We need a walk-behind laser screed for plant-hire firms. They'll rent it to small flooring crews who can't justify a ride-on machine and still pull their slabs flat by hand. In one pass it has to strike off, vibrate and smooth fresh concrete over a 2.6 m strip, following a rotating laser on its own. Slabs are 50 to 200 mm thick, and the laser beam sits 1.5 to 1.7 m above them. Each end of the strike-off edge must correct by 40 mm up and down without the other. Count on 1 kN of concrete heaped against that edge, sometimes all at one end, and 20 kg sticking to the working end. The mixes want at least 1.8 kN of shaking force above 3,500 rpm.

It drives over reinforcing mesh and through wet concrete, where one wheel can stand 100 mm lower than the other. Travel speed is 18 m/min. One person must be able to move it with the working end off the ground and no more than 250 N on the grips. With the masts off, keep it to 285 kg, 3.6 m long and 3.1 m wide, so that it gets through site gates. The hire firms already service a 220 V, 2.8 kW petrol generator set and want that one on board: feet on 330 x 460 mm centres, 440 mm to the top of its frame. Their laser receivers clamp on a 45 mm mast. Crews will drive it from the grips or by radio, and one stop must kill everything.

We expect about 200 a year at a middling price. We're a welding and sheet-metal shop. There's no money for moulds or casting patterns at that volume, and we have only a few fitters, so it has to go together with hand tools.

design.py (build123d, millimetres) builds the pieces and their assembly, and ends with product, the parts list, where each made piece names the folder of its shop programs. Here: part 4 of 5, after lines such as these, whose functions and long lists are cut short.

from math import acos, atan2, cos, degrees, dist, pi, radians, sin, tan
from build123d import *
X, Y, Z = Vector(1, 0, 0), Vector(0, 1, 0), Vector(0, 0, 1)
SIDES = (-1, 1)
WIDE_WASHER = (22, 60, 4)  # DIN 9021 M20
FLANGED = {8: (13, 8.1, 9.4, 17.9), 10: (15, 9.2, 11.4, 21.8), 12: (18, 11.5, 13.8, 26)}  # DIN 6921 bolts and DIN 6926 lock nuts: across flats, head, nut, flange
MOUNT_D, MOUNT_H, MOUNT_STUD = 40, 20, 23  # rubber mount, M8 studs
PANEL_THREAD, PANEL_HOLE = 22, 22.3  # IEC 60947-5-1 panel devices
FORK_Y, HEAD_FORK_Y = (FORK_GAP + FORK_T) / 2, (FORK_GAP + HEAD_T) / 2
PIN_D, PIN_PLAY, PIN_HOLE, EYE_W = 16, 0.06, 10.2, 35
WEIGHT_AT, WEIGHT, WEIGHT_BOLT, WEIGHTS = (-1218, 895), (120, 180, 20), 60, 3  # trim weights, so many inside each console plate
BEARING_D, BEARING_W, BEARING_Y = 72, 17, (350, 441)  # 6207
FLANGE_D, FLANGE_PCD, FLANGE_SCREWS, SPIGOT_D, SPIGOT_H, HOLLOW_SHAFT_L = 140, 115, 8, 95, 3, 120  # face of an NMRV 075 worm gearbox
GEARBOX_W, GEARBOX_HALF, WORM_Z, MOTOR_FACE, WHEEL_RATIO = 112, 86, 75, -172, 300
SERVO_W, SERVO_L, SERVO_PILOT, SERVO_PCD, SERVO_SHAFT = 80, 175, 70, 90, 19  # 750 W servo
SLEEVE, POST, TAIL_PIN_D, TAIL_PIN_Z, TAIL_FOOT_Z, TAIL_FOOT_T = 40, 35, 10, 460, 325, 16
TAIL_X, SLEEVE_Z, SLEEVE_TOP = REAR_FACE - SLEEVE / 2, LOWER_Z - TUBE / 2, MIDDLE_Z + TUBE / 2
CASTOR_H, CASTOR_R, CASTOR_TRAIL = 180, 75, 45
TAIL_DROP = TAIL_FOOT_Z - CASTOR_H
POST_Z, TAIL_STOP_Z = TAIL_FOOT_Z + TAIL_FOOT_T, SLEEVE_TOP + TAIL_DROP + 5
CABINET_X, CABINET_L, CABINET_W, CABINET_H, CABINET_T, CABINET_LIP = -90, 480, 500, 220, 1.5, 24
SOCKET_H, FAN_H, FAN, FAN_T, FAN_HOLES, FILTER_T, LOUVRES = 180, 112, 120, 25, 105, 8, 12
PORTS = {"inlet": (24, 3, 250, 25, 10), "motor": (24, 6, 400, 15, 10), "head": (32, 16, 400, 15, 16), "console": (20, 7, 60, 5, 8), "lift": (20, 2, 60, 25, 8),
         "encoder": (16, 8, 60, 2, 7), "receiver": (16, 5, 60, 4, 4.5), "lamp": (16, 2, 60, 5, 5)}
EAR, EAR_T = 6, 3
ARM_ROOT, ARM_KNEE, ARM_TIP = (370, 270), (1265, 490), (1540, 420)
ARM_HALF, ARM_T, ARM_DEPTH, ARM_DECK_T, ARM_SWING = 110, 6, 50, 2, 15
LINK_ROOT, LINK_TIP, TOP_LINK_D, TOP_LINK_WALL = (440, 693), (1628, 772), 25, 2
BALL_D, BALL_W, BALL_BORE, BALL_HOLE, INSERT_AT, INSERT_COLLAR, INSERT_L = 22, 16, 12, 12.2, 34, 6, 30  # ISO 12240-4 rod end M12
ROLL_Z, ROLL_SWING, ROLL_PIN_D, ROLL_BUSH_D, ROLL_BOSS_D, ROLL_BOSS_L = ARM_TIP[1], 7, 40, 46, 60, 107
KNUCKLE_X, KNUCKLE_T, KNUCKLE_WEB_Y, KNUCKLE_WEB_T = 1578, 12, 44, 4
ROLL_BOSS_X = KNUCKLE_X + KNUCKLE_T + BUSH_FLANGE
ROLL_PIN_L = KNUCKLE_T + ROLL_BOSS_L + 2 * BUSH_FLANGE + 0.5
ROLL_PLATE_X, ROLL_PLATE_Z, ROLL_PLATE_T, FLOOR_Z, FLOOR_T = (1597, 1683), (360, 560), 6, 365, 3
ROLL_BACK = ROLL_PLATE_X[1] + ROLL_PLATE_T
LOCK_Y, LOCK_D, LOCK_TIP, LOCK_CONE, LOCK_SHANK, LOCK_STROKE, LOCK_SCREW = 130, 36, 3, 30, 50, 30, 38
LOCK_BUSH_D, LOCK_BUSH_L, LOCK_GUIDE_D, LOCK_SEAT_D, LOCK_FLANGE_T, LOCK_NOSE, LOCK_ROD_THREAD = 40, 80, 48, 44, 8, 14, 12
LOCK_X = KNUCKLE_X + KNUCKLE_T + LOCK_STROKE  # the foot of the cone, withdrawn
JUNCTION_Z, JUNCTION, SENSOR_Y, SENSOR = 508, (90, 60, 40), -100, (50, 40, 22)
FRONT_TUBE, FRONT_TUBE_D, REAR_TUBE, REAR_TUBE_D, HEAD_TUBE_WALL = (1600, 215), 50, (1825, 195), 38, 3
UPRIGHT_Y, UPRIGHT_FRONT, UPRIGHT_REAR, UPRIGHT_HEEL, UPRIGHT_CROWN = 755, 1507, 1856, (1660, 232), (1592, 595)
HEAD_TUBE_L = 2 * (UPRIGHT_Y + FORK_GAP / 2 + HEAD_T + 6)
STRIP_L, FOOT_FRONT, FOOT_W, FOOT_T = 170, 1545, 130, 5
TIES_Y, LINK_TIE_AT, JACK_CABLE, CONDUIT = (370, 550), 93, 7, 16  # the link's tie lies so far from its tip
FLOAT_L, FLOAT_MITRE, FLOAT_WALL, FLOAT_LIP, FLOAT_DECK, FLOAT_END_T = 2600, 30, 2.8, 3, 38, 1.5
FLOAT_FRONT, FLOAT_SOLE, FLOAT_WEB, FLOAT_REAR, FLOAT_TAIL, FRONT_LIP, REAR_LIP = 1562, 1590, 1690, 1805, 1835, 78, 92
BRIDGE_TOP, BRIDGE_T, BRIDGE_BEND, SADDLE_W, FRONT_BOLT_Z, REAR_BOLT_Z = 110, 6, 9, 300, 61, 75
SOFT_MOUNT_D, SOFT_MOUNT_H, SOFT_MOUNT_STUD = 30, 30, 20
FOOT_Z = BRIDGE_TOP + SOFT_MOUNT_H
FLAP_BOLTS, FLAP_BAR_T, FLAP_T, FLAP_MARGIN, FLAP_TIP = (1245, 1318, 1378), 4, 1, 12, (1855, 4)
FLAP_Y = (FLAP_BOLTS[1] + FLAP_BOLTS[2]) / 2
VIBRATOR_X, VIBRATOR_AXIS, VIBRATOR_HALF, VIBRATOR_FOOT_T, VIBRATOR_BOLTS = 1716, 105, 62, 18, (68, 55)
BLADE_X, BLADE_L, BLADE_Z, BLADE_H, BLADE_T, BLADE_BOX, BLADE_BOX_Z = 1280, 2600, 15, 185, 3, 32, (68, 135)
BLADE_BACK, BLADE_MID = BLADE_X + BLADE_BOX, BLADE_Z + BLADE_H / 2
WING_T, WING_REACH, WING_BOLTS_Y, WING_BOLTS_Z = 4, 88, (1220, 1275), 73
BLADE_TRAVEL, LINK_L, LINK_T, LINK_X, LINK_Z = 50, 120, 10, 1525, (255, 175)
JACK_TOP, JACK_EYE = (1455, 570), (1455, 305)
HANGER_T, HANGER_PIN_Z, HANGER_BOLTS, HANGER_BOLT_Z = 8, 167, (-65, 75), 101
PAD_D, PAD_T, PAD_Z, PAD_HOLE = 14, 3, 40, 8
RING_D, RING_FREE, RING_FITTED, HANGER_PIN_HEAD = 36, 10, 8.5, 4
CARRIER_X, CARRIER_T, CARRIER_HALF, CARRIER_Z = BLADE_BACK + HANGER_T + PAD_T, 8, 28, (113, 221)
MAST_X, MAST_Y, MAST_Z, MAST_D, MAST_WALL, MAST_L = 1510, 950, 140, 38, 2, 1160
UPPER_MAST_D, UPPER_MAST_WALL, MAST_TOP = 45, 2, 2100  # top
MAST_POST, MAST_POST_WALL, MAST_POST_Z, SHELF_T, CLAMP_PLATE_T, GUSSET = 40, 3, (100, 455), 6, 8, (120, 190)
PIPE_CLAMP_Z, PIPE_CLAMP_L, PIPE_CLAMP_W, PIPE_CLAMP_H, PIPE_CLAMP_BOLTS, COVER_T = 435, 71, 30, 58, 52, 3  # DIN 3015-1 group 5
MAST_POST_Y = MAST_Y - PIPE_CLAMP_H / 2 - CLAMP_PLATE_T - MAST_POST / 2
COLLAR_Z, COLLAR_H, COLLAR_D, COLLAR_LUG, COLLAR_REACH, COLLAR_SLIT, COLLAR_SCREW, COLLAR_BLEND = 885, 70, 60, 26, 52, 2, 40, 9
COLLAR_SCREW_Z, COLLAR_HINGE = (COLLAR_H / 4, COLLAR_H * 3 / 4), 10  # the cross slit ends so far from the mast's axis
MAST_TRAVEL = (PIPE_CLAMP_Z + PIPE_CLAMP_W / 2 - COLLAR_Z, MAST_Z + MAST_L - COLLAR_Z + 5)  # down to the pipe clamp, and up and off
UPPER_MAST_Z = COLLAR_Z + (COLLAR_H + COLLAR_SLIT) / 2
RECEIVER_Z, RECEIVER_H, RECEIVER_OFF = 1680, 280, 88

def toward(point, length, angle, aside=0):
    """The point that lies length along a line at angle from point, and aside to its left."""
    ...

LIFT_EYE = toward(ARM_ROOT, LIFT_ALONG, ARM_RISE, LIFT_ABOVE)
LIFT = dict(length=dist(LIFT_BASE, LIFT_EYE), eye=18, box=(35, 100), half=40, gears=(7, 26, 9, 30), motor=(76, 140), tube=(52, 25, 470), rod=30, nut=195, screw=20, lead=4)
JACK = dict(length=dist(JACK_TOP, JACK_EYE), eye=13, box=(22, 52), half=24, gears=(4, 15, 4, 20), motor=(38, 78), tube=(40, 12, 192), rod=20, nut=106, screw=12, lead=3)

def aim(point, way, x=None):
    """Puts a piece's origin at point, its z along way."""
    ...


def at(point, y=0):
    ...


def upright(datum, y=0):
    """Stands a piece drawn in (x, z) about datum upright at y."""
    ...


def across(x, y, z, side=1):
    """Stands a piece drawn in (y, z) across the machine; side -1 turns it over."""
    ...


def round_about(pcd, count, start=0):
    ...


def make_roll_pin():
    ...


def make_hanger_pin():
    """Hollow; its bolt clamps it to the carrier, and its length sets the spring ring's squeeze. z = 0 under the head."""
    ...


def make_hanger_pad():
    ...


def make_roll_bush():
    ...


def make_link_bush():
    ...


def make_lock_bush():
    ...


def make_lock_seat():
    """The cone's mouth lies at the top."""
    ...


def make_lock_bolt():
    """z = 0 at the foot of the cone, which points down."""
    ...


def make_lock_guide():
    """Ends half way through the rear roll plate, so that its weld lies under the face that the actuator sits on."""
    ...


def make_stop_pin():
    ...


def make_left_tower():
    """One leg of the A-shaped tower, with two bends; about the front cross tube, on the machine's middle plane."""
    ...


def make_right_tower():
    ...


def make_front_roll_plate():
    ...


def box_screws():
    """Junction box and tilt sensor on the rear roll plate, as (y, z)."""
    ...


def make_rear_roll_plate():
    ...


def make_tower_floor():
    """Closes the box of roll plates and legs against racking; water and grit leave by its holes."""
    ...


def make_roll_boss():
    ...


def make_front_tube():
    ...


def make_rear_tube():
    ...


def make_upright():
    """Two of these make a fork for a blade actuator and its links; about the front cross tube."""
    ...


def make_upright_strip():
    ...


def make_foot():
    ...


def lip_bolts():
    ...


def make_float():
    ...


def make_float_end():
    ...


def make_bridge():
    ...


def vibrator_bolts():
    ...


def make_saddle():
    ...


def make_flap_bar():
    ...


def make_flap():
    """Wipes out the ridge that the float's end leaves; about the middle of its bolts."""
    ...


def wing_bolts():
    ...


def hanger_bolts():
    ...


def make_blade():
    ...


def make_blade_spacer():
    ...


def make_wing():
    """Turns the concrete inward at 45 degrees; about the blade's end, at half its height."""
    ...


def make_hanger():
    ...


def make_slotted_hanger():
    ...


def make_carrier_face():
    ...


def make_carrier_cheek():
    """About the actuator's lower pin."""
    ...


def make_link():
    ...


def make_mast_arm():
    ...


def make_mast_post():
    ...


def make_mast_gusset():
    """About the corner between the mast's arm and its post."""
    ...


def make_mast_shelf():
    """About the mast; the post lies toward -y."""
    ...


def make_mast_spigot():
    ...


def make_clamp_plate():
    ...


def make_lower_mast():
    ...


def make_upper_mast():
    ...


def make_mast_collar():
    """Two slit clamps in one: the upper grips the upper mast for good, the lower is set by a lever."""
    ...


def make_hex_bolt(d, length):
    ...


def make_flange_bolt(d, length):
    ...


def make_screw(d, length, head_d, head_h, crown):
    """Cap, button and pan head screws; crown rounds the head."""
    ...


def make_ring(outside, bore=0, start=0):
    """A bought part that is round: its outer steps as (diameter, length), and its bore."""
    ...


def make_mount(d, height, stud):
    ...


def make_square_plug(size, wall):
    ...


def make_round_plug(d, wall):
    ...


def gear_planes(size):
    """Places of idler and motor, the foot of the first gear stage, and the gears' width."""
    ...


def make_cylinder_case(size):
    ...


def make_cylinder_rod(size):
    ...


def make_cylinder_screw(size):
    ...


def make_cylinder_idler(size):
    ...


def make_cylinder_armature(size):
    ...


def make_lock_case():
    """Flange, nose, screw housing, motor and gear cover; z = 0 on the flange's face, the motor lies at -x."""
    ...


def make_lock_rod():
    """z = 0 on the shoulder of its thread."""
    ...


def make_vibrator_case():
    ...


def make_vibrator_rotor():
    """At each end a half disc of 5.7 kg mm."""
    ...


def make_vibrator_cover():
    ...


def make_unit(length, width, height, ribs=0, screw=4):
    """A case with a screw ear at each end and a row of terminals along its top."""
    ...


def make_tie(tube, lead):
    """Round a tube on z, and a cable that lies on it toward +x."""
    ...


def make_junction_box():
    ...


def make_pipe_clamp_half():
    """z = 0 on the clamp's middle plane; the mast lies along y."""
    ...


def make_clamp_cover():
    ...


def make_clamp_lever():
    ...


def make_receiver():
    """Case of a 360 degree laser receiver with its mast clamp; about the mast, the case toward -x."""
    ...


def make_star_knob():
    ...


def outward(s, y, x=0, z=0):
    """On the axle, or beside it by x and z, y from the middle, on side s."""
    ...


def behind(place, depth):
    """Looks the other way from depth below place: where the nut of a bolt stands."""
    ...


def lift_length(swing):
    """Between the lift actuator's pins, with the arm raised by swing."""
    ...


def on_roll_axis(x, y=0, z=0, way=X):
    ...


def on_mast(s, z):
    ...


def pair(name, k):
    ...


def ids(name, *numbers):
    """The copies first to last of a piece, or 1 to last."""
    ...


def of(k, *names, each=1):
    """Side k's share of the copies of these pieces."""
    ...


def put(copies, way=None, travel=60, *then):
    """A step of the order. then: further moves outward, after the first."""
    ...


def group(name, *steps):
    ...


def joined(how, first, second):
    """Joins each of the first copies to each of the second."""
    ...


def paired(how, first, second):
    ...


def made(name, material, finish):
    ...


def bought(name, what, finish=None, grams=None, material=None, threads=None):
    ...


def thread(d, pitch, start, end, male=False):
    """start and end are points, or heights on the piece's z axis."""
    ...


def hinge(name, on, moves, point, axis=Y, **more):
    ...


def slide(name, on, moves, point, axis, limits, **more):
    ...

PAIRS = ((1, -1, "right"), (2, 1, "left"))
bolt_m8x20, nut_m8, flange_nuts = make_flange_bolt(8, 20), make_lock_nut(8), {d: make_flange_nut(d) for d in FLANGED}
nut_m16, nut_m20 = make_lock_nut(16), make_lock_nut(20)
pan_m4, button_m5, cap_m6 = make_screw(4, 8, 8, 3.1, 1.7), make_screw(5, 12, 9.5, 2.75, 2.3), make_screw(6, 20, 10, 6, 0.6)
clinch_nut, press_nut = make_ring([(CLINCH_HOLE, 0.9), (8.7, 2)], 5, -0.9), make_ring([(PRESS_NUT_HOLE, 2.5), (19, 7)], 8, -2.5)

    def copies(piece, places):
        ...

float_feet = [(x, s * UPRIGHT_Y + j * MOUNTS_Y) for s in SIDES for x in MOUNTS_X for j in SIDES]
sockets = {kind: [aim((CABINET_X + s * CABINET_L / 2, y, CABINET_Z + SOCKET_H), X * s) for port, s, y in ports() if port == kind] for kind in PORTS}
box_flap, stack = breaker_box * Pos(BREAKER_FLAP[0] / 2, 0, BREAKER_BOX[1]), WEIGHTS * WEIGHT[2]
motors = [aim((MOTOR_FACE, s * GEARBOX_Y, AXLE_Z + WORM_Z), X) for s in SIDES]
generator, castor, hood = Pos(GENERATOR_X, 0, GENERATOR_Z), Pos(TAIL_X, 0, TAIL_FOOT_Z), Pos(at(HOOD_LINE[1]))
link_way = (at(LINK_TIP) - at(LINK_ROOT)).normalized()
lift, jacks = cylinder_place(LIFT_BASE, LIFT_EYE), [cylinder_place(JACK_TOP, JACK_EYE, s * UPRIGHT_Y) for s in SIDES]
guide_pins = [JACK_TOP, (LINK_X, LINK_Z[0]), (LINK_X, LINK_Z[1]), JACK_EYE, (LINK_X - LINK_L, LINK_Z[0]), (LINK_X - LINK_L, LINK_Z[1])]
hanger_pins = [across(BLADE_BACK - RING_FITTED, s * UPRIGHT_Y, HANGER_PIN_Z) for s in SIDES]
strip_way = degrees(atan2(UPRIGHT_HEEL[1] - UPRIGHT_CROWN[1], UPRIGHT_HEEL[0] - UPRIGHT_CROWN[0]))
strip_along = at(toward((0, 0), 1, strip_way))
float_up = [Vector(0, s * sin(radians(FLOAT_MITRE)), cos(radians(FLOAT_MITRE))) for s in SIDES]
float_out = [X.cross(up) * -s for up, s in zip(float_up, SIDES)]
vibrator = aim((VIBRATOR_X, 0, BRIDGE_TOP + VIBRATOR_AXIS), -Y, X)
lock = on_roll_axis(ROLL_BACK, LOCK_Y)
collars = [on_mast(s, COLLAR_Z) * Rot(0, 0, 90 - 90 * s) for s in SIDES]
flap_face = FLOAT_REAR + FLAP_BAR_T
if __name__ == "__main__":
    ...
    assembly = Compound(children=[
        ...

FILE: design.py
        on_roll_axis(KNUCKLE_X) * make_roll_pin(),  # Roll pin-1
        on_roll_axis(KNUCKLE_X - 2, -LOCK_Y) * make_stop_pin(),  # Stop pin-1
        *copies(make_roll_bush(), [on_roll_axis(ROLL_BOSS_X), on_roll_axis(ROLL_BOSS_X + ROLL_BOSS_L, way=-X)]),  # Roll bush
        on_roll_axis(KNUCKLE_X + ROLL_PIN_L) * make_ring([WIDE_WASHER[1:]], WIDE_WASHER[0]),  # Roll washer-1
        on_roll_axis(KNUCKLE_X + ROLL_PIN_L + WIDE_WASHER[2]) * nut_m20,  # Roll nut-1
        on_roll_axis(KNUCKLE_X, LOCK_Y) * make_lock_seat(),  # Lock seat-1
        on_roll_axis(ROLL_BOSS_X, LOCK_Y) * make_lock_guide(),  # Lock guide-1
        on_roll_axis(ROLL_BOSS_X + LOCK_BUSH_L / 2, LOCK_Y) * make_lock_bush(),  # Lock bush-1
        on_roll_axis(LOCK_X, LOCK_Y) * make_lock_bolt(),  # Lock bolt-1
        on_roll_axis(LOCK_X + LOCK_SHANK, LOCK_Y) * make_lock_rod(),  # Lock rod-1
        lock * make_lock_case(),  # Lock case-1
        *copies(make_screw(5, 20, 8.5, 5, 0.5), [lock * Pos(0, s * LOCK_SCREW, LOCK_FLANGE_T) for s in SIDES]),  # Lock screw
        *copies(clinch_nut, [behind(lock * Pos(0, s * LOCK_SCREW), ROLL_PLATE_T) for s in SIDES]),  # Lock nut
        # head frame
        Pos(at(FRONT_TUBE)) * make_right_tower(),  # Right tower-1
        Pos(at(FRONT_TUBE)) * make_left_tower(),  # Left tower-1
        on_roll_axis(ROLL_PLATE_X[0]) * make_front_roll_plate(),  # Front roll plate-1
        on_roll_axis(ROLL_PLATE_X[1]) * make_rear_roll_plate(),  # Rear roll plate-1
        aim((ROLL_BOSS_X, 0, ROLL_Z), X, Z) * make_roll_boss(),  # Roll boss-1
        Pos((sum(ROLL_PLATE_X) + ROLL_PLATE_T) / 2, 0, FLOOR_Z) * make_tower_floor(),  # Tower floor-1
        aim(at(FRONT_TUBE, -HEAD_TUBE_L / 2), Y) * make_front_tube(),  # Front tube-1
        aim(at(REAR_TUBE, -HEAD_TUBE_L / 2), Y) * make_rear_tube(),  # Rear tube-1
        *copies(make_round_plug(FRONT_TUBE_D, HEAD_TUBE_WALL), [aim(at(FRONT_TUBE, s * HEAD_TUBE_L / 2), Y * s) for s in SIDES]),  # Front tube plug
        *copies(make_round_plug(REAR_TUBE_D, HEAD_TUBE_WALL), [aim(at(REAR_TUBE, s * HEAD_TUBE_L / 2), Y * s) for s in SIDES]),  # Rear tube plug
        *copies(make_tie(FRONT_TUBE_D, JACK_CABLE), [aim(at(FRONT_TUBE, s * y), Y, Z) for s in SIDES for y in TIES_Y]),  # Tube tie
        *copies(make_upright(), [upright(FRONT_TUBE, s * (UPRIGHT_Y + j * HEAD_FORK_Y)) for s in SIDES for j in SIDES]),  # Upright
        *copies(make_upright_strip(), [aim(at(toward(UPRIGHT_CROWN, 45 + STRIP_L / 2, strip_way, -6), s * UPRIGHT_Y), strip_along.cross(Y), strip_along) for s in SIDES]),  # Upright strip
        *copies(make_foot(), [Pos(FLOAT_WEB, s * UPRIGHT_Y, FOOT_Z) for s in SIDES]),  # Foot
        across(ROLL_BACK, 0, JUNCTION_Z) * make_junction_box(),  # Junction box-1
        across(ROLL_BACK, SENSOR_Y, ROLL_Z) * make_unit(*SENSOR),  # Tilt sensor-1
        *copies(pan_m4, [across(ROLL_BACK + EAR_T, y, z) for y, z in box_screws()]),  # Box screw
        # float
        upright((FLOAT_WEB, 0)) * make_float(),  # Float-1
        *copies(make_float_end(), [aim(Vector(FLOAT_WEB, s * FLOAT_L / 2, 0) + out * FLOAT_END_T / 2, X.cross(up), X) for s, up, out in zip(SIDES, float_up, float_out)]),  # Float end
        *copies(make_bridge(), [Pos(FLOAT_WEB, s * UPRIGHT_Y) for s in SIDES]),  # Bridge
        Pos(FLOAT_WEB, 0) * make_saddle(),  # Saddle-1
        *copies(bolt_m8x20, [aim((x, y, z), X * s) for x, z, s in ((FLOAT_FRONT - BRIDGE_T, FRONT_BOLT_Z, -1), (FLOAT_REAR + BRIDGE_T, REAR_BOLT_Z, 1)) for y in lip_bolts()]),  # Lip bolt
        *copies(press_nut, [aim((x, y, z), X * s) for x, z, s in ((FLOAT_FRONT + FLOAT_LIP, FRONT_BOLT_Z, 1), (FLOAT_REAR - FLOAT_LIP, REAR_BOLT_Z, -1)) for y in lip_bolts()]),  # Lip nut
        *copies(make_mount(SOFT_MOUNT_D, SOFT_MOUNT_H, SOFT_MOUNT_STUD), [Pos(x, y, BRIDGE_TOP) for x, y in float_feet]),  # Float mount
        *copies(flange_nuts[8], [aim((x, y, z), way) for z, way in ((BRIDGE_TOP - BRIDGE_T, -Z), (FOOT_Z + FOOT_T, Z)) for x, y in float_feet]),  # Mount nut
        vibrator * make_vibrator_case(),  # Vibrator case-1
        vibrator * make_vibrator_rotor(),  # Vibrator rotor-1
        *copies(make_vibrator_cover(), [vibrator * aim(Z * s * VIBRATOR_HALF, Z * s) for s in SIDES]),  # Vibrator cover
        *copies(make_flange_bolt(8, 40), [Pos(x, y, BRIDGE_TOP + VIBRATOR_FOOT_T) for x, y in vibrator_bolts()]),  # Vibrator bolt
        *copies(flange_nuts[8], [aim((x, y, BRIDGE_TOP - BRIDGE_T), -Z) for x, y in vibrator_bolts()]),  # Vibrator nut
        *copies(make_flap_bar(), [across(FLOAT_REAR + FLAP_BAR_T / 2, s * FLAP_Y, REAR_BOLT_Z, s) for s in SIDES]),  # Flap bar
        *copies(make_flap(), [Pos(flap_face + FLAP_T / 2, s * FLAP_Y, REAR_BOLT_Z) for s in SIDES]),  # Flap
        *copies(bolt_m8x20, [aim((flap_face + FLAP_T * (k > 0), s * y, REAR_BOLT_Z), X) for s in SIDES for k, y in enumerate(FLAP_BOLTS)]),  # Flap bolt
        *copies(flange_nuts[8], [aim((FLOAT_REAR - FLOAT_LIP * (k < 2), s * y, REAR_BOLT_Z), -X) for s in SIDES for k, y in enumerate(FLAP_BOLTS)]),  # Flap nut
        # blade, guides and actuators
        *copies(make_link(), [upright((LINK_X, z), s * UPRIGHT_Y) for s in SIDES for z in LINK_Z]),  # Link
        *copies(make_link_bush(), [upright((x, z), s * UPRIGHT_Y) for s in SIDES for z in LINK_Z for x in (LINK_X, LINK_X - LINK_L)]),  # Link bush
        *copies(make_carrier_face(), [across(CARRIER_X, s * UPRIGHT_Y, HANGER_PIN_Z) for s in SIDES]),  # Carrier face

        *copies(make_carrier_cheek(), [upright(JACK_EYE, s * UPRIGHT_Y + j * HEAD_FORK_Y) for s in SIDES for j in SIDES]),  # Carrier cheek
        *copies(make_cylinder_case(JACK), jacks),  # Jack case
        *copies(make_cylinder_rod(JACK), jacks),  # Jack rod
        *copies(make_cylinder_screw(JACK), jacks),  # Jack screw
        *copies(make_cylinder_idler(JACK), [jack * Pos(gear_planes(JACK)[0], 0) for jack in jacks]),  # Jack idler
        *copies(make_cylinder_armature(JACK), [jack * Pos(gear_planes(JACK)[1], 0) for jack in jacks]),  # Jack armature
        across(BLADE_BACK + HANGER_T / 2, -UPRIGHT_Y, HANGER_PIN_Z, -1) * make_hanger(),  # Hanger-1
        across(BLADE_BACK + HANGER_T / 2, UPRIGHT_Y, HANGER_PIN_Z) * make_slotted_hanger(),  # Slotted hanger-1
        *copies(make_hanger_pad(), [across(CARRIER_X, s * UPRIGHT_Y, HANGER_PIN_Z + k * PAD_Z) for s in SIDES for k in SIDES]),  # Hanger pad
        *copies(make_hanger_pin(), hanger_pins),  # Hanger pin
        *copies(make_ring([(RING_D, RING_FREE)], PIN_D, (RING_FITTED - RING_FREE) / 2), hanger_pins),  # Spring ring
        *copies(make_flange_bolt(10, 45), [behind(pin, HANGER_PIN_HEAD) for pin in hanger_pins]),  # Hanger pin bolt
        *copies(flange_nuts[10], [across(CARRIER_X + CARRIER_T, s * UPRIGHT_Y, HANGER_PIN_Z) for s in SIDES]),  # Hanger pin nut
        upright((BLADE_X, BLADE_Z)) * make_blade(),  # Blade-1
        *copies(make_blade_spacer(), [aim((BLADE_X + BLADE_T, y, z), X) for y, z in hanger_bolts()]),  # Blade spacer
        *copies(make_flange_bolt(8, 55), [aim((BLADE_X, y, z), -X) for y, z in hanger_bolts()]),  # Hanger bolt
        *copies(flange_nuts[8], [aim((BLADE_BACK + HANGER_T, y, z), X) for y, z in hanger_bolts()]),  # Hanger nut
        *copies(make_wing(), [aim((BLADE_X, s * BLADE_L / 2, BLADE_MID), Z * s) for s in SIDES]),  # Wing
        *copies(bolt_m8x20, [aim((BLADE_X - WING_T, y, z), -X) for y, z in wing_bolts()]),  # Wing bolt
        *copies(flange_nuts[8], [aim((BLADE_X + BLADE_T, y, z), X) for y, z in wing_bolts()]),  # Wing nut
        # masts
        *copies(make_mast_arm(), [aim((BLADE_BACK + HANGER_T, s * MAST_POST_Y, MAST_POST_Z[0] + MAST_POST / 2), X, -Z) for s in SIDES]),  # Mast arm
        *copies(make_mast_post(), [Pos(MAST_X, s * MAST_POST_Y, MAST_POST_Z[0]) for s in SIDES]),  # Mast post
        *copies(make_mast_gusset(), [upright((MAST_X - MAST_POST / 2, MAST_POST_Z[0] + MAST_POST), s * MAST_POST_Y) for s in SIDES]),  # Mast gusset
        *copies(make_square_plug(MAST_POST, MAST_POST_WALL), [Pos(MAST_X, s * MAST_POST_Y, MAST_POST_Z[1]) for s in SIDES]),  # Post plug
        *copies(make_mast_shelf(), [on_mast(s, MAST_Z) * Rot(0, 0, 90 - 90 * s) for s in SIDES]),  # Mast shelf
        *copies(make_mast_spigot(), [on_mast(s, MAST_Z) for s in SIDES]),  # Mast spigot
        *copies(make_clamp_plate(), [aim((MAST_X, s * (MAST_POST_Y + MAST_POST / 2), PIPE_CLAMP_Z), Y * s) for s in SIDES]),  # Clamp plate
        *copies(make_pipe_clamp_half(), [aim((MAST_X, s * MAST_Y, PIPE_CLAMP_Z), Y * s * j) for s in SIDES for j in SIDES]),  # Pipe clamp
        *copies(make_clamp_cover(), [aim((MAST_X, s * (MAST_Y + PIPE_CLAMP_H / 2), PIPE_CLAMP_Z), Y * s) for s in SIDES]),  # Clamp cover
        *copies(make_hex_bolt(6, 70), [aim((MAST_X + j * PIPE_CLAMP_BOLTS / 2, s * (MAST_Y + PIPE_CLAMP_H / 2 + COVER_T), PIPE_CLAMP_Z), Y * s) for s in SIDES for j in SIDES]),  # Pipe clamp bolt
        *copies(make_lower_mast(), [on_mast(s, MAST_Z) for s in SIDES]),  # Lower mast
        *copies(make_mast_collar(), collars),  # Mast collar
        *copies(make_screw(6, 25, 10, 6, 0.6), [collar * aim((COLLAR_LUG / 2, COLLAR_SCREW, COLLAR_SCREW_Z[1]), X) for collar in collars]),  # Collar screw
        *copies(make_clamp_lever(), [collar * aim((COLLAR_LUG / 2, COLLAR_SCREW, COLLAR_SCREW_Z[0]), X, Z) for collar in collars]),  # Clamp lever
        *copies(make_upper_mast(), [on_mast(s, UPPER_MAST_Z) for s in SIDES]),  # Upper mast
        *copies(make_round_plug(UPPER_MAST_D, UPPER_MAST_WALL), [on_mast(s, MAST_TOP) for s in SIDES]),  # Mast plug
        *copies(make_receiver(), [on_mast(s, RECEIVER_Z) for s in SIDES]),  # Receiver
        *copies(make_ring([(78, RECEIVER_H - 60)]), [on_mast(s, RECEIVER_Z + 30) * Pos(-RECEIVER_OFF, 0) for s in SIDES]),  # Receiver window
        *copies(make_star_knob(), [on_mast(s, RECEIVER_Z + RECEIVER_H / 2) * aim(X * UPPER_MAST_D / 2, X) for s in SIDES]),  # Star knob
    ])

    # ============================================================ pieces
    STEEL, STRONG, SHEET, SHAFT, BRONZE = "mild steel S235", "structural steel S355", "steel DC01", "steel C45", "phosphor bronze"
    LIGHT_SHEET, LIGHT_BAR, EXTRUDED = "aluminium 5052-H32", "aluminium 6061-T6", "aluminium 6063-T6"
    BLACK, WHITE, ZINC, BRIGHT = "black paint", "white paint", "zinc steel", "aluminium"
    pieces = {}
    for material, finish, names in [
        (STEEL, BLACK, "Upper rail, Lower rail, Rear post, Middle post, Front post, Cross tube, Generator bearer, Cabinet bearer, Belly, Tail sleeve, Console plate, Console tray, Handlebar, "
                       "Trim weight, Axle flange, Arm deck, Arm rung, Top link, Link insert"),
        (STRONG, BLACK, "Front beam, Lower beam, Side plate, Cheek, Pivot bracket, Pivot tube, Axle tube, Arm side, Pin keeper, Lift lug, Knuckle plate, Knuckle web, Roll pin, Stop pin, Lock seat"),
        (STEEL, ZINC, "Tail post, Tail foot, Ball spacer, Blade spacer"), (STRONG, "blackened steel", "Bearing spacer, Hub, Hub flange"), (SHEET, WHITE, "Hood top, Hood side"), (STEEL, WHITE, "Hood edge"),
        (SHAFT, ZINC, "Link pin, Arm pin, Hanger pin, Lock bolt"), (SHAFT, "blackened steel", "Axle"), (BRONZE, "bronze", "Arm bush, Roll bush, Link bush, Lock bush"),
        (LIGHT_SHEET, BLACK, "Cabinet, Cabinet lid, Right tower, Left tower, Front roll plate, Rear roll plate, Tower floor, Upright, Upright strip, Foot, Float end, Bridge, Saddle, Flap bar, "
                             "Link, Carrier face, Carrier cheek, Hanger, Slotted hanger, Wing, Mast gusset, Mast shelf"),
        (LIGHT_BAR, BLACK, "Front tube, Rear tube, Roll boss, Lock guide, Mast arm, Mast post, Mast spigot, Clamp plate"), (LIGHT_BAR, BRIGHT, "Mast collar"),
        (EXTRUDED, BLACK, "Float, Blade"), (EXTRUDED, BRIGHT, "Lower mast, Upper mast"), (LIGHT_SHEET, BRIGHT, "Mounting plate"), (LIGHT_SHEET, WHITE, "Console panel"),
        ("stainless steel 304", "stainless steel", "Flap"), ("acetal (POM)", "black plastic", "Hanger pad"), ("FR4", "green plastic", "Relay board"), ("foam", "black foam", "Lid gasket"),
    ]:
        for name in names.split(", "):
            pieces |= made(name, material, finish)
    pieces["Link insert"]["threads"] = [thread(12, 1.75, 0, INSERT_L)]
    for standard, names in {
        "ISO4017 M6x16": "Hood screw", "ISO4017 M6x20": "Earth bolt", "ISO4017 M6x70": "Pipe clamp bolt", "ISO4017 M12x35": "Wheel stud",
        "ISO4762 M5x20": "Lock screw", "ISO4762 M6x20": "Servo screw", "ISO4762 M6x25": "Collar screw", "ISO4762 M6x45": "Tail stop", "ISO4762 M8x30": "Flange screw",
        "ISO7380 M5x12": "Lid screw, Console screw, Node screw", "ISO7045 M4x8": "Unit screw, Box screw, Case screw, Earth screw", "ISO7045 M4x20": "Fan screw", "ISO7045 M3x6": "Board screw",
        "ISO7040 M6": "Tail stop nut, Earth nut", "ISO7040 M8": "Generator nut", "ISO7040 M10": "Lamp nut", "ISO7040 M12": "Wheel nut", "ISO7040 M16": "Arm nut", "ISO7040 M20": "Hub nut, Roll nut",
        "ISO4032 M8": "Spacing nut", "ISO4035 M12": "Jam nut", "ISO7089 M16": "Arm washer", "NYLON M5": "Lid washer",
        "CLINCH M5": "Lid nut, Console nut, Node nut, Lock nut", "STANDOFF M3x12": "Standoff", "GLAND M16": "Gland",
    }.items():
        for name in names.split(", "):
            pieces |= bought(name, standard)
    PITCH = {8: 1.25, 10: 1.5, 12: 1.75}
    for d, length, grams, names in [(8, 20, 15, "Lip bolt, Flap bolt, Wing bolt"), (8, 40, 22, "Vibrator bolt"), (8, 55, 27, "Hanger bolt"), (10, 45, 38, "Hanger pin bolt"), (10, 60, 47, "Link bolt"),
                                    (12, 65, 76, "Ball bolt"), (12, stack + 20, 88, "Weight bolt")]:
        for name in names.split(", "):
            pieces |= bought(name, f"hex flange bolt DIN 6921 M{d}x{length}, 8.8", ZINC, grams, "steel", [thread(d, PITCH[d], 0, -length, True)])
    for d, grams, names in [(8, 8, "Cabinet nut, Mount nut, Vibrator nut, Flap nut, Hanger nut, Wing nut"), (10, 13, "Link nut, Hanger pin nut"), (12, 22, "Ball nut, Weight nut")]:
        for name in names.split(", "):
            pieces |= bought(name, f"flange lock nut DIN 6926 M{d}", ZINC, grams, "steel", [thread(d, PITCH[d], 0, FLANGED[d][2])])
    for kind, (shell, poles, volts, amperes, _) in PORTS.items():
        rating = f"M{shell}, {poles} poles, {volts} V {amperes} A, IP67"
        pieces |= bought(f"{kind.capitalize()} socket", f"keyed round panel socket {rating}", ZINC, shell + 4, "zinc", [thread(shell, 1, 0, -10, True), thread(shell, 1, 3, 14, True)])
        pieces |= bought(f"{kind.capitalize()} plug", f"keyed round cable plug {rating}", ZINC, 2 * shell, "zinc", [thread(shell, 1, 5, 15)])
        pieces |= bought(f"Socket nut M{shell}", f"panel nut M{shell}x1", ZINC, shell / 4, "brass", [thread(shell, 1, 0, 4)])
    GEARBOX, SERVO = "planetary 10 to 1 and worm 30 to 1 gearbox, size 075", "AC servo motor 220 V 750 W 3000 rpm, 80 flange, with encoder and 24 V brake"
    LIFTER, JACKER = "lead screw linear actuator 24 V 240 W 6 kN, stroke 170, limit switches", "lead screw linear actuator 24 V 100 W 1.25 kN, stroke 100, limit switches, IP65"
    GENERATOR, VIBRATOR = "petrol generator set, engine 3.2 kW, 220 V 2.8 kW, tank 18 l", "vibrator motor 220 V 3-phase 250 W, 2 kN at 4000 rpm"
    WHEEL, CASTOR, BEARING, ROD_END = "wheel 26x10-16, puncture-proof tyre with a foam core on a steel rim", "swivel castor 150 with plain 16 stem, drilled across for a pin", "ball bearing 6207-2RS C3", "rod end SA12 M12"
    LOCK = "lead screw linear actuator 24 V 30 W 1 kN, stroke 30, flange mount, limit switches, IP65"
    FILTER, SWITCH_BOX = "louvred fan guard 120 with filter mat, IP54", "IP65 box with flap, cable glands, earth leakage breaker 230 V 25 A 30 mA and circuit breaker C13"
    LAMP, RECEIVER, PLASTIC = "LED work lamp 24 V 18 W", "laser receiver 360 degrees 24 V 5 W, CAN, with mast clamp", "black plastic"
    studs, soft_studs = [[thread(8, 1.25, 0, -stud, True), thread(8, 1.25, high, high + stud, True)] for high, stud in ((MOUNT_H, MOUNT_STUD), (SOFT_MOUNT_H, SOFT_MOUNT_STUD))]
    bush_thread = [thread(PANEL_THREAD, 1, 0, -12, True)]
    gearbox_threads = ([thread(8, 1.25, (u, s * GEARBOX_W / 2, v), (u, s * (GEARBOX_W / 2 - 20), v)) for s in SIDES for u, v in round_about(FLANGE_PCD, FLANGE_SCREWS)]
                       + [thread(6, 1, (MOTOR_FACE, u, WORM_Z + v), (MOTOR_FACE + 14, u, WORM_Z + v)) for u, v in round_about(SERVO_PCD, 4, 45)])
    for row in [
        ("Gearbox", GEARBOX, "#3a5f9e paint", 5600, "aluminium", gearbox_threads), ("Worm wheel", GEARBOX, "bronze", 2900, "bronze"), ("Worm", GEARBOX, "steel", 830, "steel"),
        ("Servo stator", SERVO, BLACK, 2500, "aluminium"), ("Servo rotor", SERVO, "steel", 1000, "steel"), ("Bearing outer", BEARING, "steel", 190, "steel"), ("Bearing inner", BEARING, "steel", 100, "steel"),
        ("Lip seal", "shaft seal 50x72x8", "black rubber", 30, "rubber NBR"), ("Key", "parallel key DIN 6885 A 10x8x50", "steel", 30, "steel"),
        ("Hub washer", "thick washer DIN 7349 M20", ZINC, 75, "steel"), ("Roll washer", "wide washer DIN 9021 M20", ZINC, 77, "steel"),
        *[(name, "heavy self-clinching nut M8, knurled", ZINC, 13, "steel", [thread(8, 1.25, -2.5, 7)]) for name in ("Bearer nut", "Lip nut")],
        ("Spring ring", "elastomer spring 36x16x10, 80 Shore A", "#b5541c rubber", 10, "rubber PU"),
        ("Rim", WHEEL, BLACK, 6400, "steel"), ("Tyre", WHEEL, "#3c3c3a rubber", 9600, "rubber NR"), ("Tyre core", WHEEL, "black foam", 3500, "foam"),
        ("Rivet nut", "rivet nut M6", ZINC, 4, "steel", [thread(6, 1, 1, -13)]),
        ("Castor stem", CASTOR, ZINC, 250, "steel"), ("Castor fork", CASTOR, ZINC, 650, "steel"), ("Castor wheel", CASTOR, "#8c2420 plastic", 600, "TPU"),
        ("Tail pin", "ball lock pin 10x40", "stainless steel", 70, "stainless steel"), ("Castor pin", "ball lock pin 6x50", "stainless steel", 35, "stainless steel"),
        *[(name, "vibration mount 40x20, two M8 studs", "black rubber", 65, "rubber NR", studs) for name in ("Generator mount", "Cabinet mount")],
        ("Float mount", "vibration mount 30x30, 40 Shore A, two M8 studs", "black rubber", 50, "rubber NR", soft_studs),
        ("Grease nipple", "grease nipple DIN 71412 A M6", ZINC, 3, "steel", [thread(6, 1, 0, -5.5, True)]),
        ("Generator frame", GENERATOR, BLACK, 7000, "steel"), ("Generator engine", GENERATOR, "#55575a paint", 31000, "aluminium"), ("Generator starter", GENERATOR, BLACK, 2800, "steel"),
        ("Generator tank", GENERATOR, "#a3201c paint", 4200, "steel"), ("Mains plug", "mains plug 250 V 16 A with earth", PLASTIC, 60, "PVC"),
        ("Servo amplifier", "servo amplifier 220 V 750 W", "#5d5f63 plastic", 1200), ("Power supply", "switching supply 220 V to 24 V 750 W, power factor corrected", BRIGHT, 1400, "aluminium"),
        ("Control supply", "switching supply 220 V to 24 V 150 W", BRIGHT, 480, "aluminium"), ("Lift driver", "reversing motor driver 24 V 25 A, with ramps and current limit", "#2f3134 plastic", 200),
        ("Inverter", "frequency inverter 220 V 400 W", "#3b3d40 plastic", 800), ("Laser controller", "two-channel laser levelling controller 24 V, outputs 2 x 8 A", "grey paint", 700, "aluminium"),
        ("Terminal strip", "terminal strip 12 ways 600 V 40 A, with fuse terminals 4 A and 20 A", "grey plastic", 180), ("Duct", "slotted wiring duct 25x60", "grey plastic", 130, "PVC"), ("Rail", "top hat rail 35x7.5", ZINC, 140, "steel"),
        ("Breaker box", SWITCH_BOX, "grey plastic", 240, "ABS"), ("Breaker flap", SWITCH_BOX, "clear", 25, "PC"),
        ("Leakage breaker", SWITCH_BOX, "white plastic", 200), ("Circuit breaker", SWITCH_BOX, "white plastic", 110),
        ("Radio receiver", "radio remote control receiver 24 V 3 W, CAN, with stop relay and cable gland, IP65", PLASTIC, 350),
        ("Panel node", "CAN input and output module 24 V 2 W, with terminals for 32 inputs and 8 outputs", "grey plastic", 220),
        ("Mains filter", "mains filter 250 V 20 A", BRIGHT, 250), ("Contactor", "contactor 40 A, coil 24 V, 4 poles", "#d8d2bc plastic", 400),
        ("Controller", "programmable controller 24 V 30 W with analogue drive module", "#ddd8c4 plastic", 750),
        ("Fan", "fan 120x25 24 V 4 W", PLASTIC, 150, "PBT-GF30", [thread(4, 0.7, (i * FAN_HOLES / 2, j * FAN_HOLES / 2, 0), (i * FAN_HOLES / 2, j * FAN_HOLES / 2, FAN_T)) for i in SIDES for j in SIDES]),
        ("Control nut", "panel nut M22x1", ZINC, 6, "brass", [thread(PANEL_THREAD, 1, 0, 4)]), ("Gland nut", "gland nut M16x1.5", PLASTIC, 2, "PA6", [thread(16, 1.5, 0, 5)]),
        ("Grip", "handlebar grip 22", "black rubber", 60, "rubber"), ("Rocker", "sealed rocker switch 24 V 15 A, spring return, cut-out 21x37", PLASTIC, 25),
        ("Red lamp", "signal lamp 22 red 24 V 0.5 W", "#b0202a plastic", 18), ("Green lamp", "signal lamp 22 green 24 V 0.5 W", "#1e8a5a plastic", 18), ("Meter", "hour and volt meter 52, 24 V 0.5 W", PLASTIC, 70),
        ("Key switch", "key switch 22, 24 V 10 A", "chrome", 60, None, bush_thread), ("Stop button", "emergency stop button 22, 24 V 10 A, latching", "#c0281e plastic", 55, None, bush_thread),
        ("Speed knob", "potentiometer 22, 10 kohm, with knob", "chrome", 40, None, bush_thread), ("Hatch", "snap-in deck hatch 200", "white plastic", 170, "ASA"),
        ("Lamp", LAMP, "#2b2b30 paint", 380, "aluminium", [thread(10, 1.5, 0, -18, True)]), ("Lamp lens", LAMP, "#c8c8c4 plastic", 40, "PC"),
        ("Lift case", LIFTER, "#3a3c40 paint", 2900, "aluminium"), ("Lift rod", LIFTER, "chrome", 1200, "steel"), ("Lift screw", LIFTER, "steel", 1200, "steel"),
        ("Lift idler", LIFTER, "steel", 300, "steel"), ("Lift armature", LIFTER, "copper", 700, "steel"),
        ("Jack case", JACKER, BRIGHT, 620, "aluminium"), ("Jack rod", JACKER, "chrome", 170, "stainless steel"), ("Jack screw", JACKER, "steel", 190, "steel"),
        ("Jack idler", JACKER, "steel", 50, "steel"), ("Jack armature", JACKER, "copper", 130, "steel"),
        ("Rod end", ROD_END, ZINC, 65, "steel", [thread(12, 1.75, 20, 54, True)]), ("Rod end ball", ROD_END, "chrome", 25, "steel"),
        ("Lock case", LOCK, BLACK, 480, "aluminium"), ("Lock rod", LOCK, "chrome", 70, "steel", [thread(8, 1.25, 0, -LOCK_ROD_THREAD, True)]),
        ("Junction box", "junction box 90x60x40 with glands and terminals 400 V 15 A, IP67", PLASTIC, 160), ("Tilt sensor", "two-axis tilt sensor 24 V 1 W, CAN", BLACK, 90, "aluminium"),
        ("Vibrator case", VIBRATOR, "#d8431f paint", 3000, "aluminium"), ("Vibrator rotor", VIBRATOR, "steel", 2000, "steel"), ("Vibrator cover", VIBRATOR, "stainless steel", 200, "stainless steel"),
        *[(name, f"tube plug {size}", "black rubber", grams, "rubber EPDM") for name, size, grams in (("Front tube plug", 50, 11), ("Rear tube plug", 38, 7), ("Mast plug", 45, 9), ("Post plug", "40x40", 11))],
        ("Edge plug", "tube plug 40", "white rubber", 8, "rubber EPDM"), ("Fan filter", FILTER, PLASTIC, 60, "ABS"), ("Filter mat", FILTER, "grey foam", 2, "foam"),
        ("Lid spacer", "thick washer DIN 7349 M5", ZINC, 2.5, "steel"), ("Edge trim", "self-gripping edge trim 5x9", "black rubber", 10, "rubber EPDM"),
        ("Tube tie", "cable tie 4.8x200", PLASTIC, 1.2, "PA6"), ("Link tie", "cable tie 4.8x160", PLASTIC, 0.8, "PA6"),
        ("Pipe clamp", "half of a DIN 3015 pipe clamp 38", "#3f8f86 plastic", 22, "PP"), ("Clamp cover", "cover plate DIN 3015 group 5", ZINC, 44, "steel"),
        ("Clamp lever", "clamp lever M6x25", PLASTIC, 40, "zinc", [thread(6, 1, 0, -25, True)]),
        ("Receiver", RECEIVER, PLASTIC, 1100, "aluminium", [thread(10, 1.5, (23, 0, RECEIVER_H / 2), (42, 0, RECEIVER_H / 2))]), ("Receiver window", RECEIVER, "#6e1622 plastic", 500, "PC"),
        ("Star knob", "star knob screw M10x30", PLASTIC, 50, "steel", [thread(10, 1.5, 0, 30, True)]),
    ]:
        pieces |= bought(*row)

    # ============================================================ bodies, joints and drives
    def pinned(first, last=None):
        return [copy for name in ("Link pin", "Link bolt", "Link nut") for copy in ids(name, first, last or first)]

    def every(*names):
        """All copies of these pieces, each given as (name, count) or as its name if there is one."""
        return [copy for name in names for copy in (ids(name) if isinstance(name, str) else ids(*name))]

    bodies = {
        "frame": ids("Cross tube", 3),
        "tail post": every("Tail post", "Tail foot", "Castor stem", "Castor pin", "Tail stop", "Tail stop nut"), "castor": ids("Castor fork"), "castor wheel": ids("Castor wheel"), "tail pin": ids("Tail pin"),
        "arm": every(("Arm side", 2), "Arm deck", ("Arm rung", 3), ("Lift lug", 2), ("Pin keeper", 2), ("Arm pin", 2), ("Arm washer", 2), ("Arm nut", 2)) + pinned(2),
        "top link": every("Top link", ("Link insert", 2), ("Jam nut", 2), ("Rod end", 2), "Link tie"),
        "knuckle": every("Knuckle plate", ("Knuckle web", 2), "Roll pin", "Stop pin", "Lock seat", "Roll washer", "Roll nut", ("Pivot tube", 2, 2), ("Arm bush", 3, 4), ("Grease nipple", 2, 2)),
        "head": every("Right tower", "Left tower", "Front roll plate", "Rear roll plate", "Tower floor", "Roll boss", ("Roll bush", 2), ("Grease nipple", 3, 3),
                      "Lock guide", "Lock bush", "Lock case", ("Lock screw", 2), ("Lock nut", 2), ("Earth bolt", 4, 4), ("Earth nut", 4, 4), "Front tube", "Rear tube", ("Front tube plug", 2),
                      ("Rear tube plug", 2), ("Tube tie", 4), ("Upright", 4), ("Upright strip", 2), ("Foot", 2), "Junction box", "Tilt sensor", ("Box screw", 4), "Float", ("Float end", 2), ("Bridge", 2), "Saddle",
                      ("Lip bolt", 14), ("Lip nut", 14), ("Float mount", 8), ("Mount nut", 16), "Vibrator case", ("Vibrator cover", 2), ("Vibrator bolt", 4), ("Vibrator nut", 4), ("Flap bar", 2),
                      ("Flap", 2), ("Flap bolt", 6), ("Flap nut", 6), ("Rod end ball", 2, 2), ("Ball spacer", 3, 4), ("Ball bolt", 2, 2), ("Ball nut", 2, 2)) + pinned(3, 5) + pinned(9, 11),
        "lock bolt": every("Lock bolt", "Lock rod"), "vibrator rotor": ids("Vibrator rotor"), "breaker flap": ids("Breaker flap"),
        "blade": every("Blade", "Hanger", "Slotted hanger", ("Blade spacer", 4), ("Hanger bolt", 4), ("Hanger nut", 4), ("Wing bolt", 8), ("Wing nut", 8), ("Pipe clamp", 4), ("Pipe clamp bolt", 4),
                       *[(name, 2) for name in ("Wing", "Mast arm", "Mast post", "Mast gusset", "Post plug", "Mast shelf", "Mast spigot", "Clamp plate", "Clamp cover", "Lower mast")]),
    }
    lift_range = [round(lift_length(swing) - LIFT["length"], 1) for swing in (ARM_SWING, -ARM_SWING)]
    joints = [
        hinge("arm", "frame", "arm", at(ARM_ROOT)),
        hinge("head pitch", "arm", "knuckle", at(ARM_TIP)),
        # the head floats on the concrete and rolls at any height; on a hard floor it is lifted first
        hinge("head roll", "knuckle", "head", (ROLL_BOSS_X + ROLL_BOSS_L / 2, 0, ROLL_Z), X, range=[-ROLL_SWING, ROLL_SWING], holds_by="load", after={"lift": lift_range[0] + 10}),
        {"name": "top link", "type": "ball", "on": "frame", "moves": "top link", "at": at(LINK_ROOT), "axis": link_way},
        slide("roll lock", "head", "lock bolt", lock.position, -X, [0, LOCK_STROKE]),
        hinge("vibrator", "head", "vibrator rotor", vibrator.position),
        hinge("breaker flap", "frame", "breaker flap", box_flap.position, X, range=[0, 90], holds_by="hand"),
        {"name": "blade hanger", "type": "ball", "on": "right carrier", "moves": "blade", "at": (BLADE_BACK + HANGER_T / 2, -UPRIGHT_Y, HANGER_PIN_Z), "axis": X},
        # the tail wheel carries the body while the head is off
        slide("tail pin", "frame", "tail pin", (TAIL_X, 0, TAIL_PIN_Z), -X, [0, 55], comes_out=True),
        slide("tail wheel", "frame", "tail post", (TAIL_X, 0, TAIL_PIN_Z), Z, [-TAIL_DROP, SLEEVE_Z - POST_Z], after={"tail pin": 55}, holds_by=["Tail pin-1", "Tail post-1"]),
        hinge("castor swivel", "tail post", "castor", castor.position - Z * 13, Z),
        hinge("castor wheel", "castor", "castor wheel", castor.position + Vector(CASTOR_TRAIL, 0, CASTOR_R - CASTOR_H)),
    ]
    loops = [{"between": ["top link", "head"], "type": "ball", "at": at(LINK_TIP), "axis": Y}, {"between": ["lift rod", "arm"], "at": at(LIFT_EYE), "axis": Y},
             {"between": ["blade", "left carrier"], "type": "slot", "along": Y, "at": (BLADE_BACK + HANGER_T / 2, UPRIGHT_Y, HANGER_PIN_Z), "axis": X}]
    couples = []
    # wheels: 3000 rpm / 300 = 10 rpm, 20.7 m a minute, and 2.4 N m x 300 x 0.6 = 430 N m; vibrator: 11.4 kg mm at 4000 rpm give 2 kN
    # actuators, with screws that lock themselves and pass a third of the power: lift 6 kN at 10 mm/s asks 190 W of its motor, a blade end 1.25 kN at 16 mm/s 60 W, the roll lock 1 kN at 10 mm/s 30 W
    drives = [{"joint": "vibrator", "by": ["Vibrator case-1", "Vibrator rotor-1"], "rated": 0.6, "peak": 1.5, "speed": 24000},
              {"joint": "roll lock", "by": ["Lock case-1", "Lock rod-1"], "rated": 1000, "peak": 1300, "speed": 10}]

    def electric_cylinder(name, piece, k, on, place, size, limits, rated, speed):
        """Case on its base pin, rod, and the gear train from the armature to the self-locking screw."""
        case, rod, screw, idler, armature = parts = [f"{name} {part}" for part in ("case", "rod", "screw", "idler", "armature")]
        copy = {body: pair(f"{piece} {body.split()[-1]}", k) for body in parts}
        bodies.update({body: [copy[body]] for body in parts})
        way, (idler_x, motor_x, foot, _), (pinion, big, small, wheel) = Plane(place).z_dir, gear_planes(size), size["gears"]
        joints.extend([hinge(case, on, case, place.position), slide(name, case, rod, place.position + way * size["tube"][2], way, limits),
                       *[hinge(body, case, body, (place * Pos(x, 0, foot)).position, way) for body, x in ((screw, 0), (idler, idler_x), (armature, motor_x))]])
        couples.extend({"follows": follows, "drive": drive, "ratio": ratio, "between": [copy[follows], copy[other]], "unit": True}
                       for follows, drive, other, ratio in ((screw, name, rod, -360 / size["lead"]), (idler, screw, screw, -wheel / small), (armature, idler, idler, -big / pinion)))
        drives.append({"joint": name, "by": [copy[case], copy[rod]], "rated": rated, "peak": 1.3 * rated, "speed": speed})

    electric_cylinder("lift", "Lift", 1, "frame", lift, LIFT, lift_range, 6000, 10)
    for k, s, side in PAIRS:
        y, wheel, rotor, upper, lower, carrier = s * UPRIGHT_Y, *[f"{side} {part}" for part in ("wheel", "rotor", "upper link", "lower link", "carrier")]
        bodies[wheel] = of(k, "Axle", "Worm wheel", "Bearing spacer", "Hub", "Hub flange", "Hub washer", "Hub nut", "Rim", "Tyre", "Tyre core") + of(k, "Bearing inner", "Key", each=2) + of(k, "Wheel stud", "Wheel nut", each=4)
        bodies[rotor] = of(k, "Servo rotor", "Worm")
        bodies[upper], bodies[lower] = [of(n, "Link") + of(n, "Link bush", each=2) for n in (2 * k - 1, 2 * k)]
        bodies[carrier] = of(k, "Carrier face", "Hanger pin", "Spring ring", "Hanger pin bolt", "Hanger pin nut") + of(k, "Carrier cheek", "Hanger pad", each=2) + pinned(6 * k, 6 * k + 2)
        joints += [hinge(wheel, "frame", wheel, outward(s, BEARING_Y[1]).position), hinge(rotor, "frame", rotor, motors[k - 1].position, X), hinge(upper, "head", upper, at(guide_pins[1], y)),
                   hinge(lower, "head", lower, at(guide_pins[2], y)), hinge(carrier, upper, carrier, at(guide_pins[4], y))]
        # the receiver can also be slid along the upper mast; here it stays where its knob holds it
        bodies[f"{side} mast"] = of(k, "Mast collar", "Collar screw", "Clamp lever", "Upper mast", "Mast plug", "Receiver", "Receiver window", "Star knob")
        joints.append(slide(f"{side} mast", "blade", f"{side} mast", on_mast(s, COLLAR_Z + COLLAR_H / 4).position, Z, MAST_TRAVEL, comes_out=True, holds_by=of(k, "Mast collar", "Lower mast")))
        electric_cylinder(f"{side} blade", "Jack", k, "head", jacks[k - 1], JACK, [-BLADE_TRAVEL, BLADE_TRAVEL], 1250, 16)
        loops += [{"between": [lower, carrier], "at": at(guide_pins[5], y), "axis": Y}, {"between": [f"{side} blade rod", carrier], "at": at(JACK_EYE, y), "axis": Y}]
        couples.append({"follows": rotor, "drive": wheel, "ratio": WHEEL_RATIO, "between": of(k, "Worm", "Worm wheel"), "unit": True})
        drives.append({"joint": wheel, "by": of(k, "Servo stator", "Servo rotor"), "rated": 300, "peak": 450, "speed": 60, "brake": True})

    # ============================================================ joins: MIG welds on the steel frames, TIG on the hood and on the aluminium of the head
    # Screws in tapped holes, which have no lock nut, go in with medium threadlocker; no join is listed for it
    joins = [
        *joined("weld", ids("Cheek", 2), every("Front beam", "Lower beam", "Pivot tube")), *joined("weld", ids("Pivot bracket", 2), every("Lower beam", "Pivot tube")),
        *joined("weld", every("Tail sleeve"), ids("Cross tube", 2)),
        *joined("weld", ids("Console plate", 2), every(("Cross tube", 2, 3), "Console tray", "Handlebar")), *joined("weld", ids("Side plate", 2), every("Lower beam", "Belly", ("Cabinet bearer", 2))),
        *joined("weld", ids("Lower rail", 2), ids("Generator bearer", 2)), *joined("weld", ids("Rear post", 2), ids("Cross tube", 2)), *joined("weld", ids("Upper rail", 2), ["Cross tube-3", "Front beam-1"]),
        ["Belly-1", "Lower beam-1", "weld"], ["Tail post-1", "Tail foot-1", "weld"], ["Castor pin-1", "Tail foot-1", "snap"], *joined("weld", ids("Hood top"), ids("Hood edge", 2)),
        *joined("weld", ids("Arm side", 2), every("Arm deck", ("Arm rung", 3))), *joined("weld", ["Arm rung-3"], ids("Lift lug", 2)), *joined("weld", ["Arm side-1"], ids("Pin keeper", 2)),
        *joined("weld", ids("Top link"), ids("Link insert", 2)),
        *joined("weld", ids("Knuckle web", 2), ["Knuckle plate-1", "Pivot tube-2"]), *joined("weld", every("Roll pin", "Stop pin", "Lock seat"), ids("Knuckle plate")),
        *joined("weld", every("Front roll plate", "Rear roll plate"), every("Roll boss", "Lock guide", "Tower floor", "Right tower", "Left tower")),
        *joined("weld", ids("Tower floor"), every("Right tower", "Left tower")),
        *joined("weld", every("Front tube", "Rear tube"), every("Right tower", "Left tower", ("Upright", 4))), *joined("weld", ids("Float"), ids("Float end", 2)),
        *paired("weld", every("Hanger", "Slotted hanger"), ids("Mast arm", 2)),
        *joined("press", ["Pivot tube-1"], ids("Arm bush", 2)), *joined("press", ["Pivot tube-2"], ids("Arm bush", 3, 4)), *joined("press", ids("Roll boss"), ids("Roll bush", 2)),
        *[join for n in range(1, 5) for join in joined("press", of(n, "Link"), of(n, "Link bush", each=2))],
        ["Lock guide-1", "Lock bush-1", "press"], *joined("press", ids("Rear roll plate"), ids("Lock nut", 2)), *joined("press", ids("Float"), ids("Lip nut", 14)),
        *joined("press", ids("Cabinet"), ids("Lid nut", 4)), *joined("press", ids("Console tray"), every(("Console nut", 4), ("Node nut", 2))), *joined("press", ids("Mounting plate"), ids("Standoff", 4)),
        *joined("press", ids("Handlebar"), ids("Grip", 2)), *joined("press", ids("Front tube"), ids("Front tube plug", 2)), *joined("press", ids("Rear tube"), ids("Rear tube plug", 2)),
        *paired("press", ids("Edge plug", 4), ids("Hood edge", 2) * 2), ["Hatch-1", "Hood top-1", "snap"], ["Lamp lens-1", "Lamp-1", "glue"],
        ["Lid gasket-1", "Cabinet lid-1", "glue"], *joined("clamp", ids("Edge trim", 2), ids("Hood top")), *joined("tie", ids("Tube tie", 4), ids("Front tube")), ["Link tie-1", "Top link-1", "tie"],
        ["Mains plug-1", "Generator frame-1", "press"],  # plugged in, and held by the socket's contacts
        *joined("snap", ids("Rail"), every("Mains filter", "Contactor", "Controller")),
        *joined("snap", ids("Console panel"), every(("Rocker", 12), ("Red lamp", 2), ("Green lamp", 2), "Meter")),
    ]
    for k, s, side in PAIRS:
        for how, chain in [("weld", ["Lower rail", "Rear post", "Upper rail", "Front post", "Side plate", "Lower rail", "Middle post", "Upper rail"]), ("weld", ["Middle post", "Side plate"]),
                           ("weld", ["Axle tube", "Axle flange"]), ("weld", ["Hub", "Hub flange"]), ("weld", ["Hood edge", "Hood side"]),
                           ("weld", ["Mast arm", "Mast post", "Mast shelf", "Mast spigot"]), ("weld", ["Mast arm", "Mast gusset", "Mast post", "Clamp plate"]), ("press", ["Lip seal", "Axle tube"]),
                           ("press", ["Post plug", "Mast post"]), ("press", ["Mast plug", "Upper mast"]), ("clamp", ["Mast collar", "Upper mast"])]:
            joins += paired(how, of(k, *chain), of(k, *chain[1:]))
        joins += [*paired("crimp", of(k, "Rivet nut", each=3), of(k, "Rear post", "Upper rail", "Front post")), *joined("press", of(k, "Axle tube"), of(k, "Bearing outer", each=2)),
                  *joined("press", of(k, "Axle"), of(k, "Bearing inner", each=2)), *joined("weld", of(k, "Upright", each=2), of(k, "Upright strip", "Foot")),
                  *joined("weld", of(k, "Carrier face"), of(k, "Carrier cheek", each=2)), *joined("clamp", of(k, "Lower mast"), of(k, "Pipe clamp", each=2)),
                  *joined("press", of(k, "Carrier face"), of(k, "Hanger pad", each=2)), *joined("press", of(k, "Cabinet bearer"), of(k, "Bearer nut", each=2))]

    # ============================================================ order of assembly
    # Each weldment is welded, bored and coated on its own before any bush, plug or bolt goes in; here these steps stand in one list
    def pinning(n, way):
        return [put(of(n, "Link bolt"), way, 65), put(of(n, "Link nut"), -way, 20)]

    def cylinder(piece, k, *pins):
        """With the hollow pins in its eyes."""
        return group(f"{piece} {k}", put(of(k, *[f"{piece} {part}" for part in ("case", "rod", "screw", "idler", "armature")])), put([pair("Link pin", n) for n in pins], Y))

    def side_frame(k, s):
        return [put(of(k, "Rear post")), put(of(k, "Lower rail"), X), put(of(k, "Middle post"), Z), put(of(k, "Upper rail"), Z), put(of(k, "Front post"), -Z), put(of(k, "Side plate"), -Y * s)]

    def wheel_drive(k, s, side):
        out, bearings = Y * s, [of(n, "Bearing outer", "Bearing inner") for n in (2 * k - 1, 2 * k)]
        return [
            group(f"{side} geared motor", put(of(k, "Gearbox", "Worm wheel", "Worm")), put(of(k, "Servo stator", "Servo rotor"), -X), put(of(k, "Servo screw", each=4), -X, 200)),
            put(f"@{side} geared motor", -out, 20, Z * 20, -X * 290, Z * 700),
            group(f"{side} axle unit", put(of(k, "Axle tube")), put(of(k, "Axle flange"), -out), put(bearings[0], -out, 80), put(of(k, "Bearing spacer"), out, 120), put(bearings[1], out),
                  put(of(k, "Axle"), -out, 280), put(of(k, "Lip seal"), out, 120), put(of(2 * k - 1, "Key"), X), put(of(2 * k, "Key"), X)),
            put(f"@{side} axle unit", out, 160), put(of(k, "Flange screw", each=FLANGE_SCREWS), out),
            group(f"{side} hub", put(of(k, "Hub")), put(of(k, "Hub flange"), -out, 70), put(of(k, "Wheel stud", each=4), -out, 80)), put(f"@{side} hub", out, 120), put(of(k, "Hub washer"), out), put(of(k, "Hub nut"), out),
        ]

    def blade_guide(k, s, side, hanger):
        out, first = Y * s, 6 * k - 3
        steps = []
        for j, n in enumerate((2 * k - 1, 2 * k)):
            steps += [group(f"link {n}", put(of(n, "Link")), put(of(n, "Link bush", each=2), out), put(of(first + 1 + j, "Link pin") + of(first + 4 + j, "Link pin"), out)),
                      put(f"@link {n}", -X, 100), *pinning(first + 1 + j, out)]
        return steps + [
            group(f"{side} mast bracket", put(of(k, "Mast post")), put(of(k, "Mast arm"), -X), put(hanger, -X), put(of(k, "Mast gusset"), out), put(of(k, "Mast shelf"), out), put(of(k, "Mast spigot"), Z),
                  put(of(k, "Clamp plate"), out), put(of(k, "Post plug"), Z)),
            group(f"{side} carrier", put(of(k, "Carrier face")), put(of(k, "Carrier cheek", each=2), X), put(of(k, "Hanger pad", each=2), -X), put(f"@{side} mast bracket", -X, 20, out * 200),
                  put(of(k, "Spring ring"), -X), put(of(k, "Hanger pin"), -X), put(of(k, "Hanger pin bolt"), -X), put(of(k, "Hanger pin nut"), X, 160)),
            put(f"@{side} carrier", -X, 300), *pinning(first + 4, out), *pinning(first + 5, out),
            cylinder("Jack", k, first, first + 3), put(f"@Jack {k}", -X, 200), *pinning(first, out), *pinning(first + 3, out),
        ]

    def console_side(k, s, case):
        return [*[put(weight, -Y * s, 20, -X * 200) for weight in of(k, "Trim weight", each=WEIGHTS)], put(of(k, "Weight bolt", each=2), Y * s, 120), put(of(k, "Weight nut", each=2), -Y * s, 30),
                put(case, Y * s), put(of(k, "Case screw", each=2), Y * s, 100)]

    def on_wall(part, s):
        """The sockets or plugs of the cabinet's rear or front wall."""
        return [pair(f"{kind.capitalize()} {part}", n) for kind, places in sockets.items() for n, place in enumerate(places, 1) if s * (place.position.X - CABINET_X) > 0]

    def mast(k, s, side):
        out = Y * s
        return [
            put(of(2 * k - 1, "Pipe clamp"), out, 90), put(of(k, "Lower mast"), Z, 340), put(of(2 * k, "Pipe clamp"), out), put(of(k, "Clamp cover"), out),
            put(of(k, "Pipe clamp bolt", each=2), out, 90),
            group(f"{side} upper mast", put(of(k, "Mast collar")), put(of(k, "Upper mast"), Z), put(of(k, "Collar screw"), X * s), put(of(k, "Clamp lever"), X * s),
                  put(of(k, "Receiver", "Receiver window"), Z, 480), put(of(k, "Star knob"), X), put(of(k, "Mast plug"), Z)),
            put(f"@{side} upper mast", Z, 440),
        ]
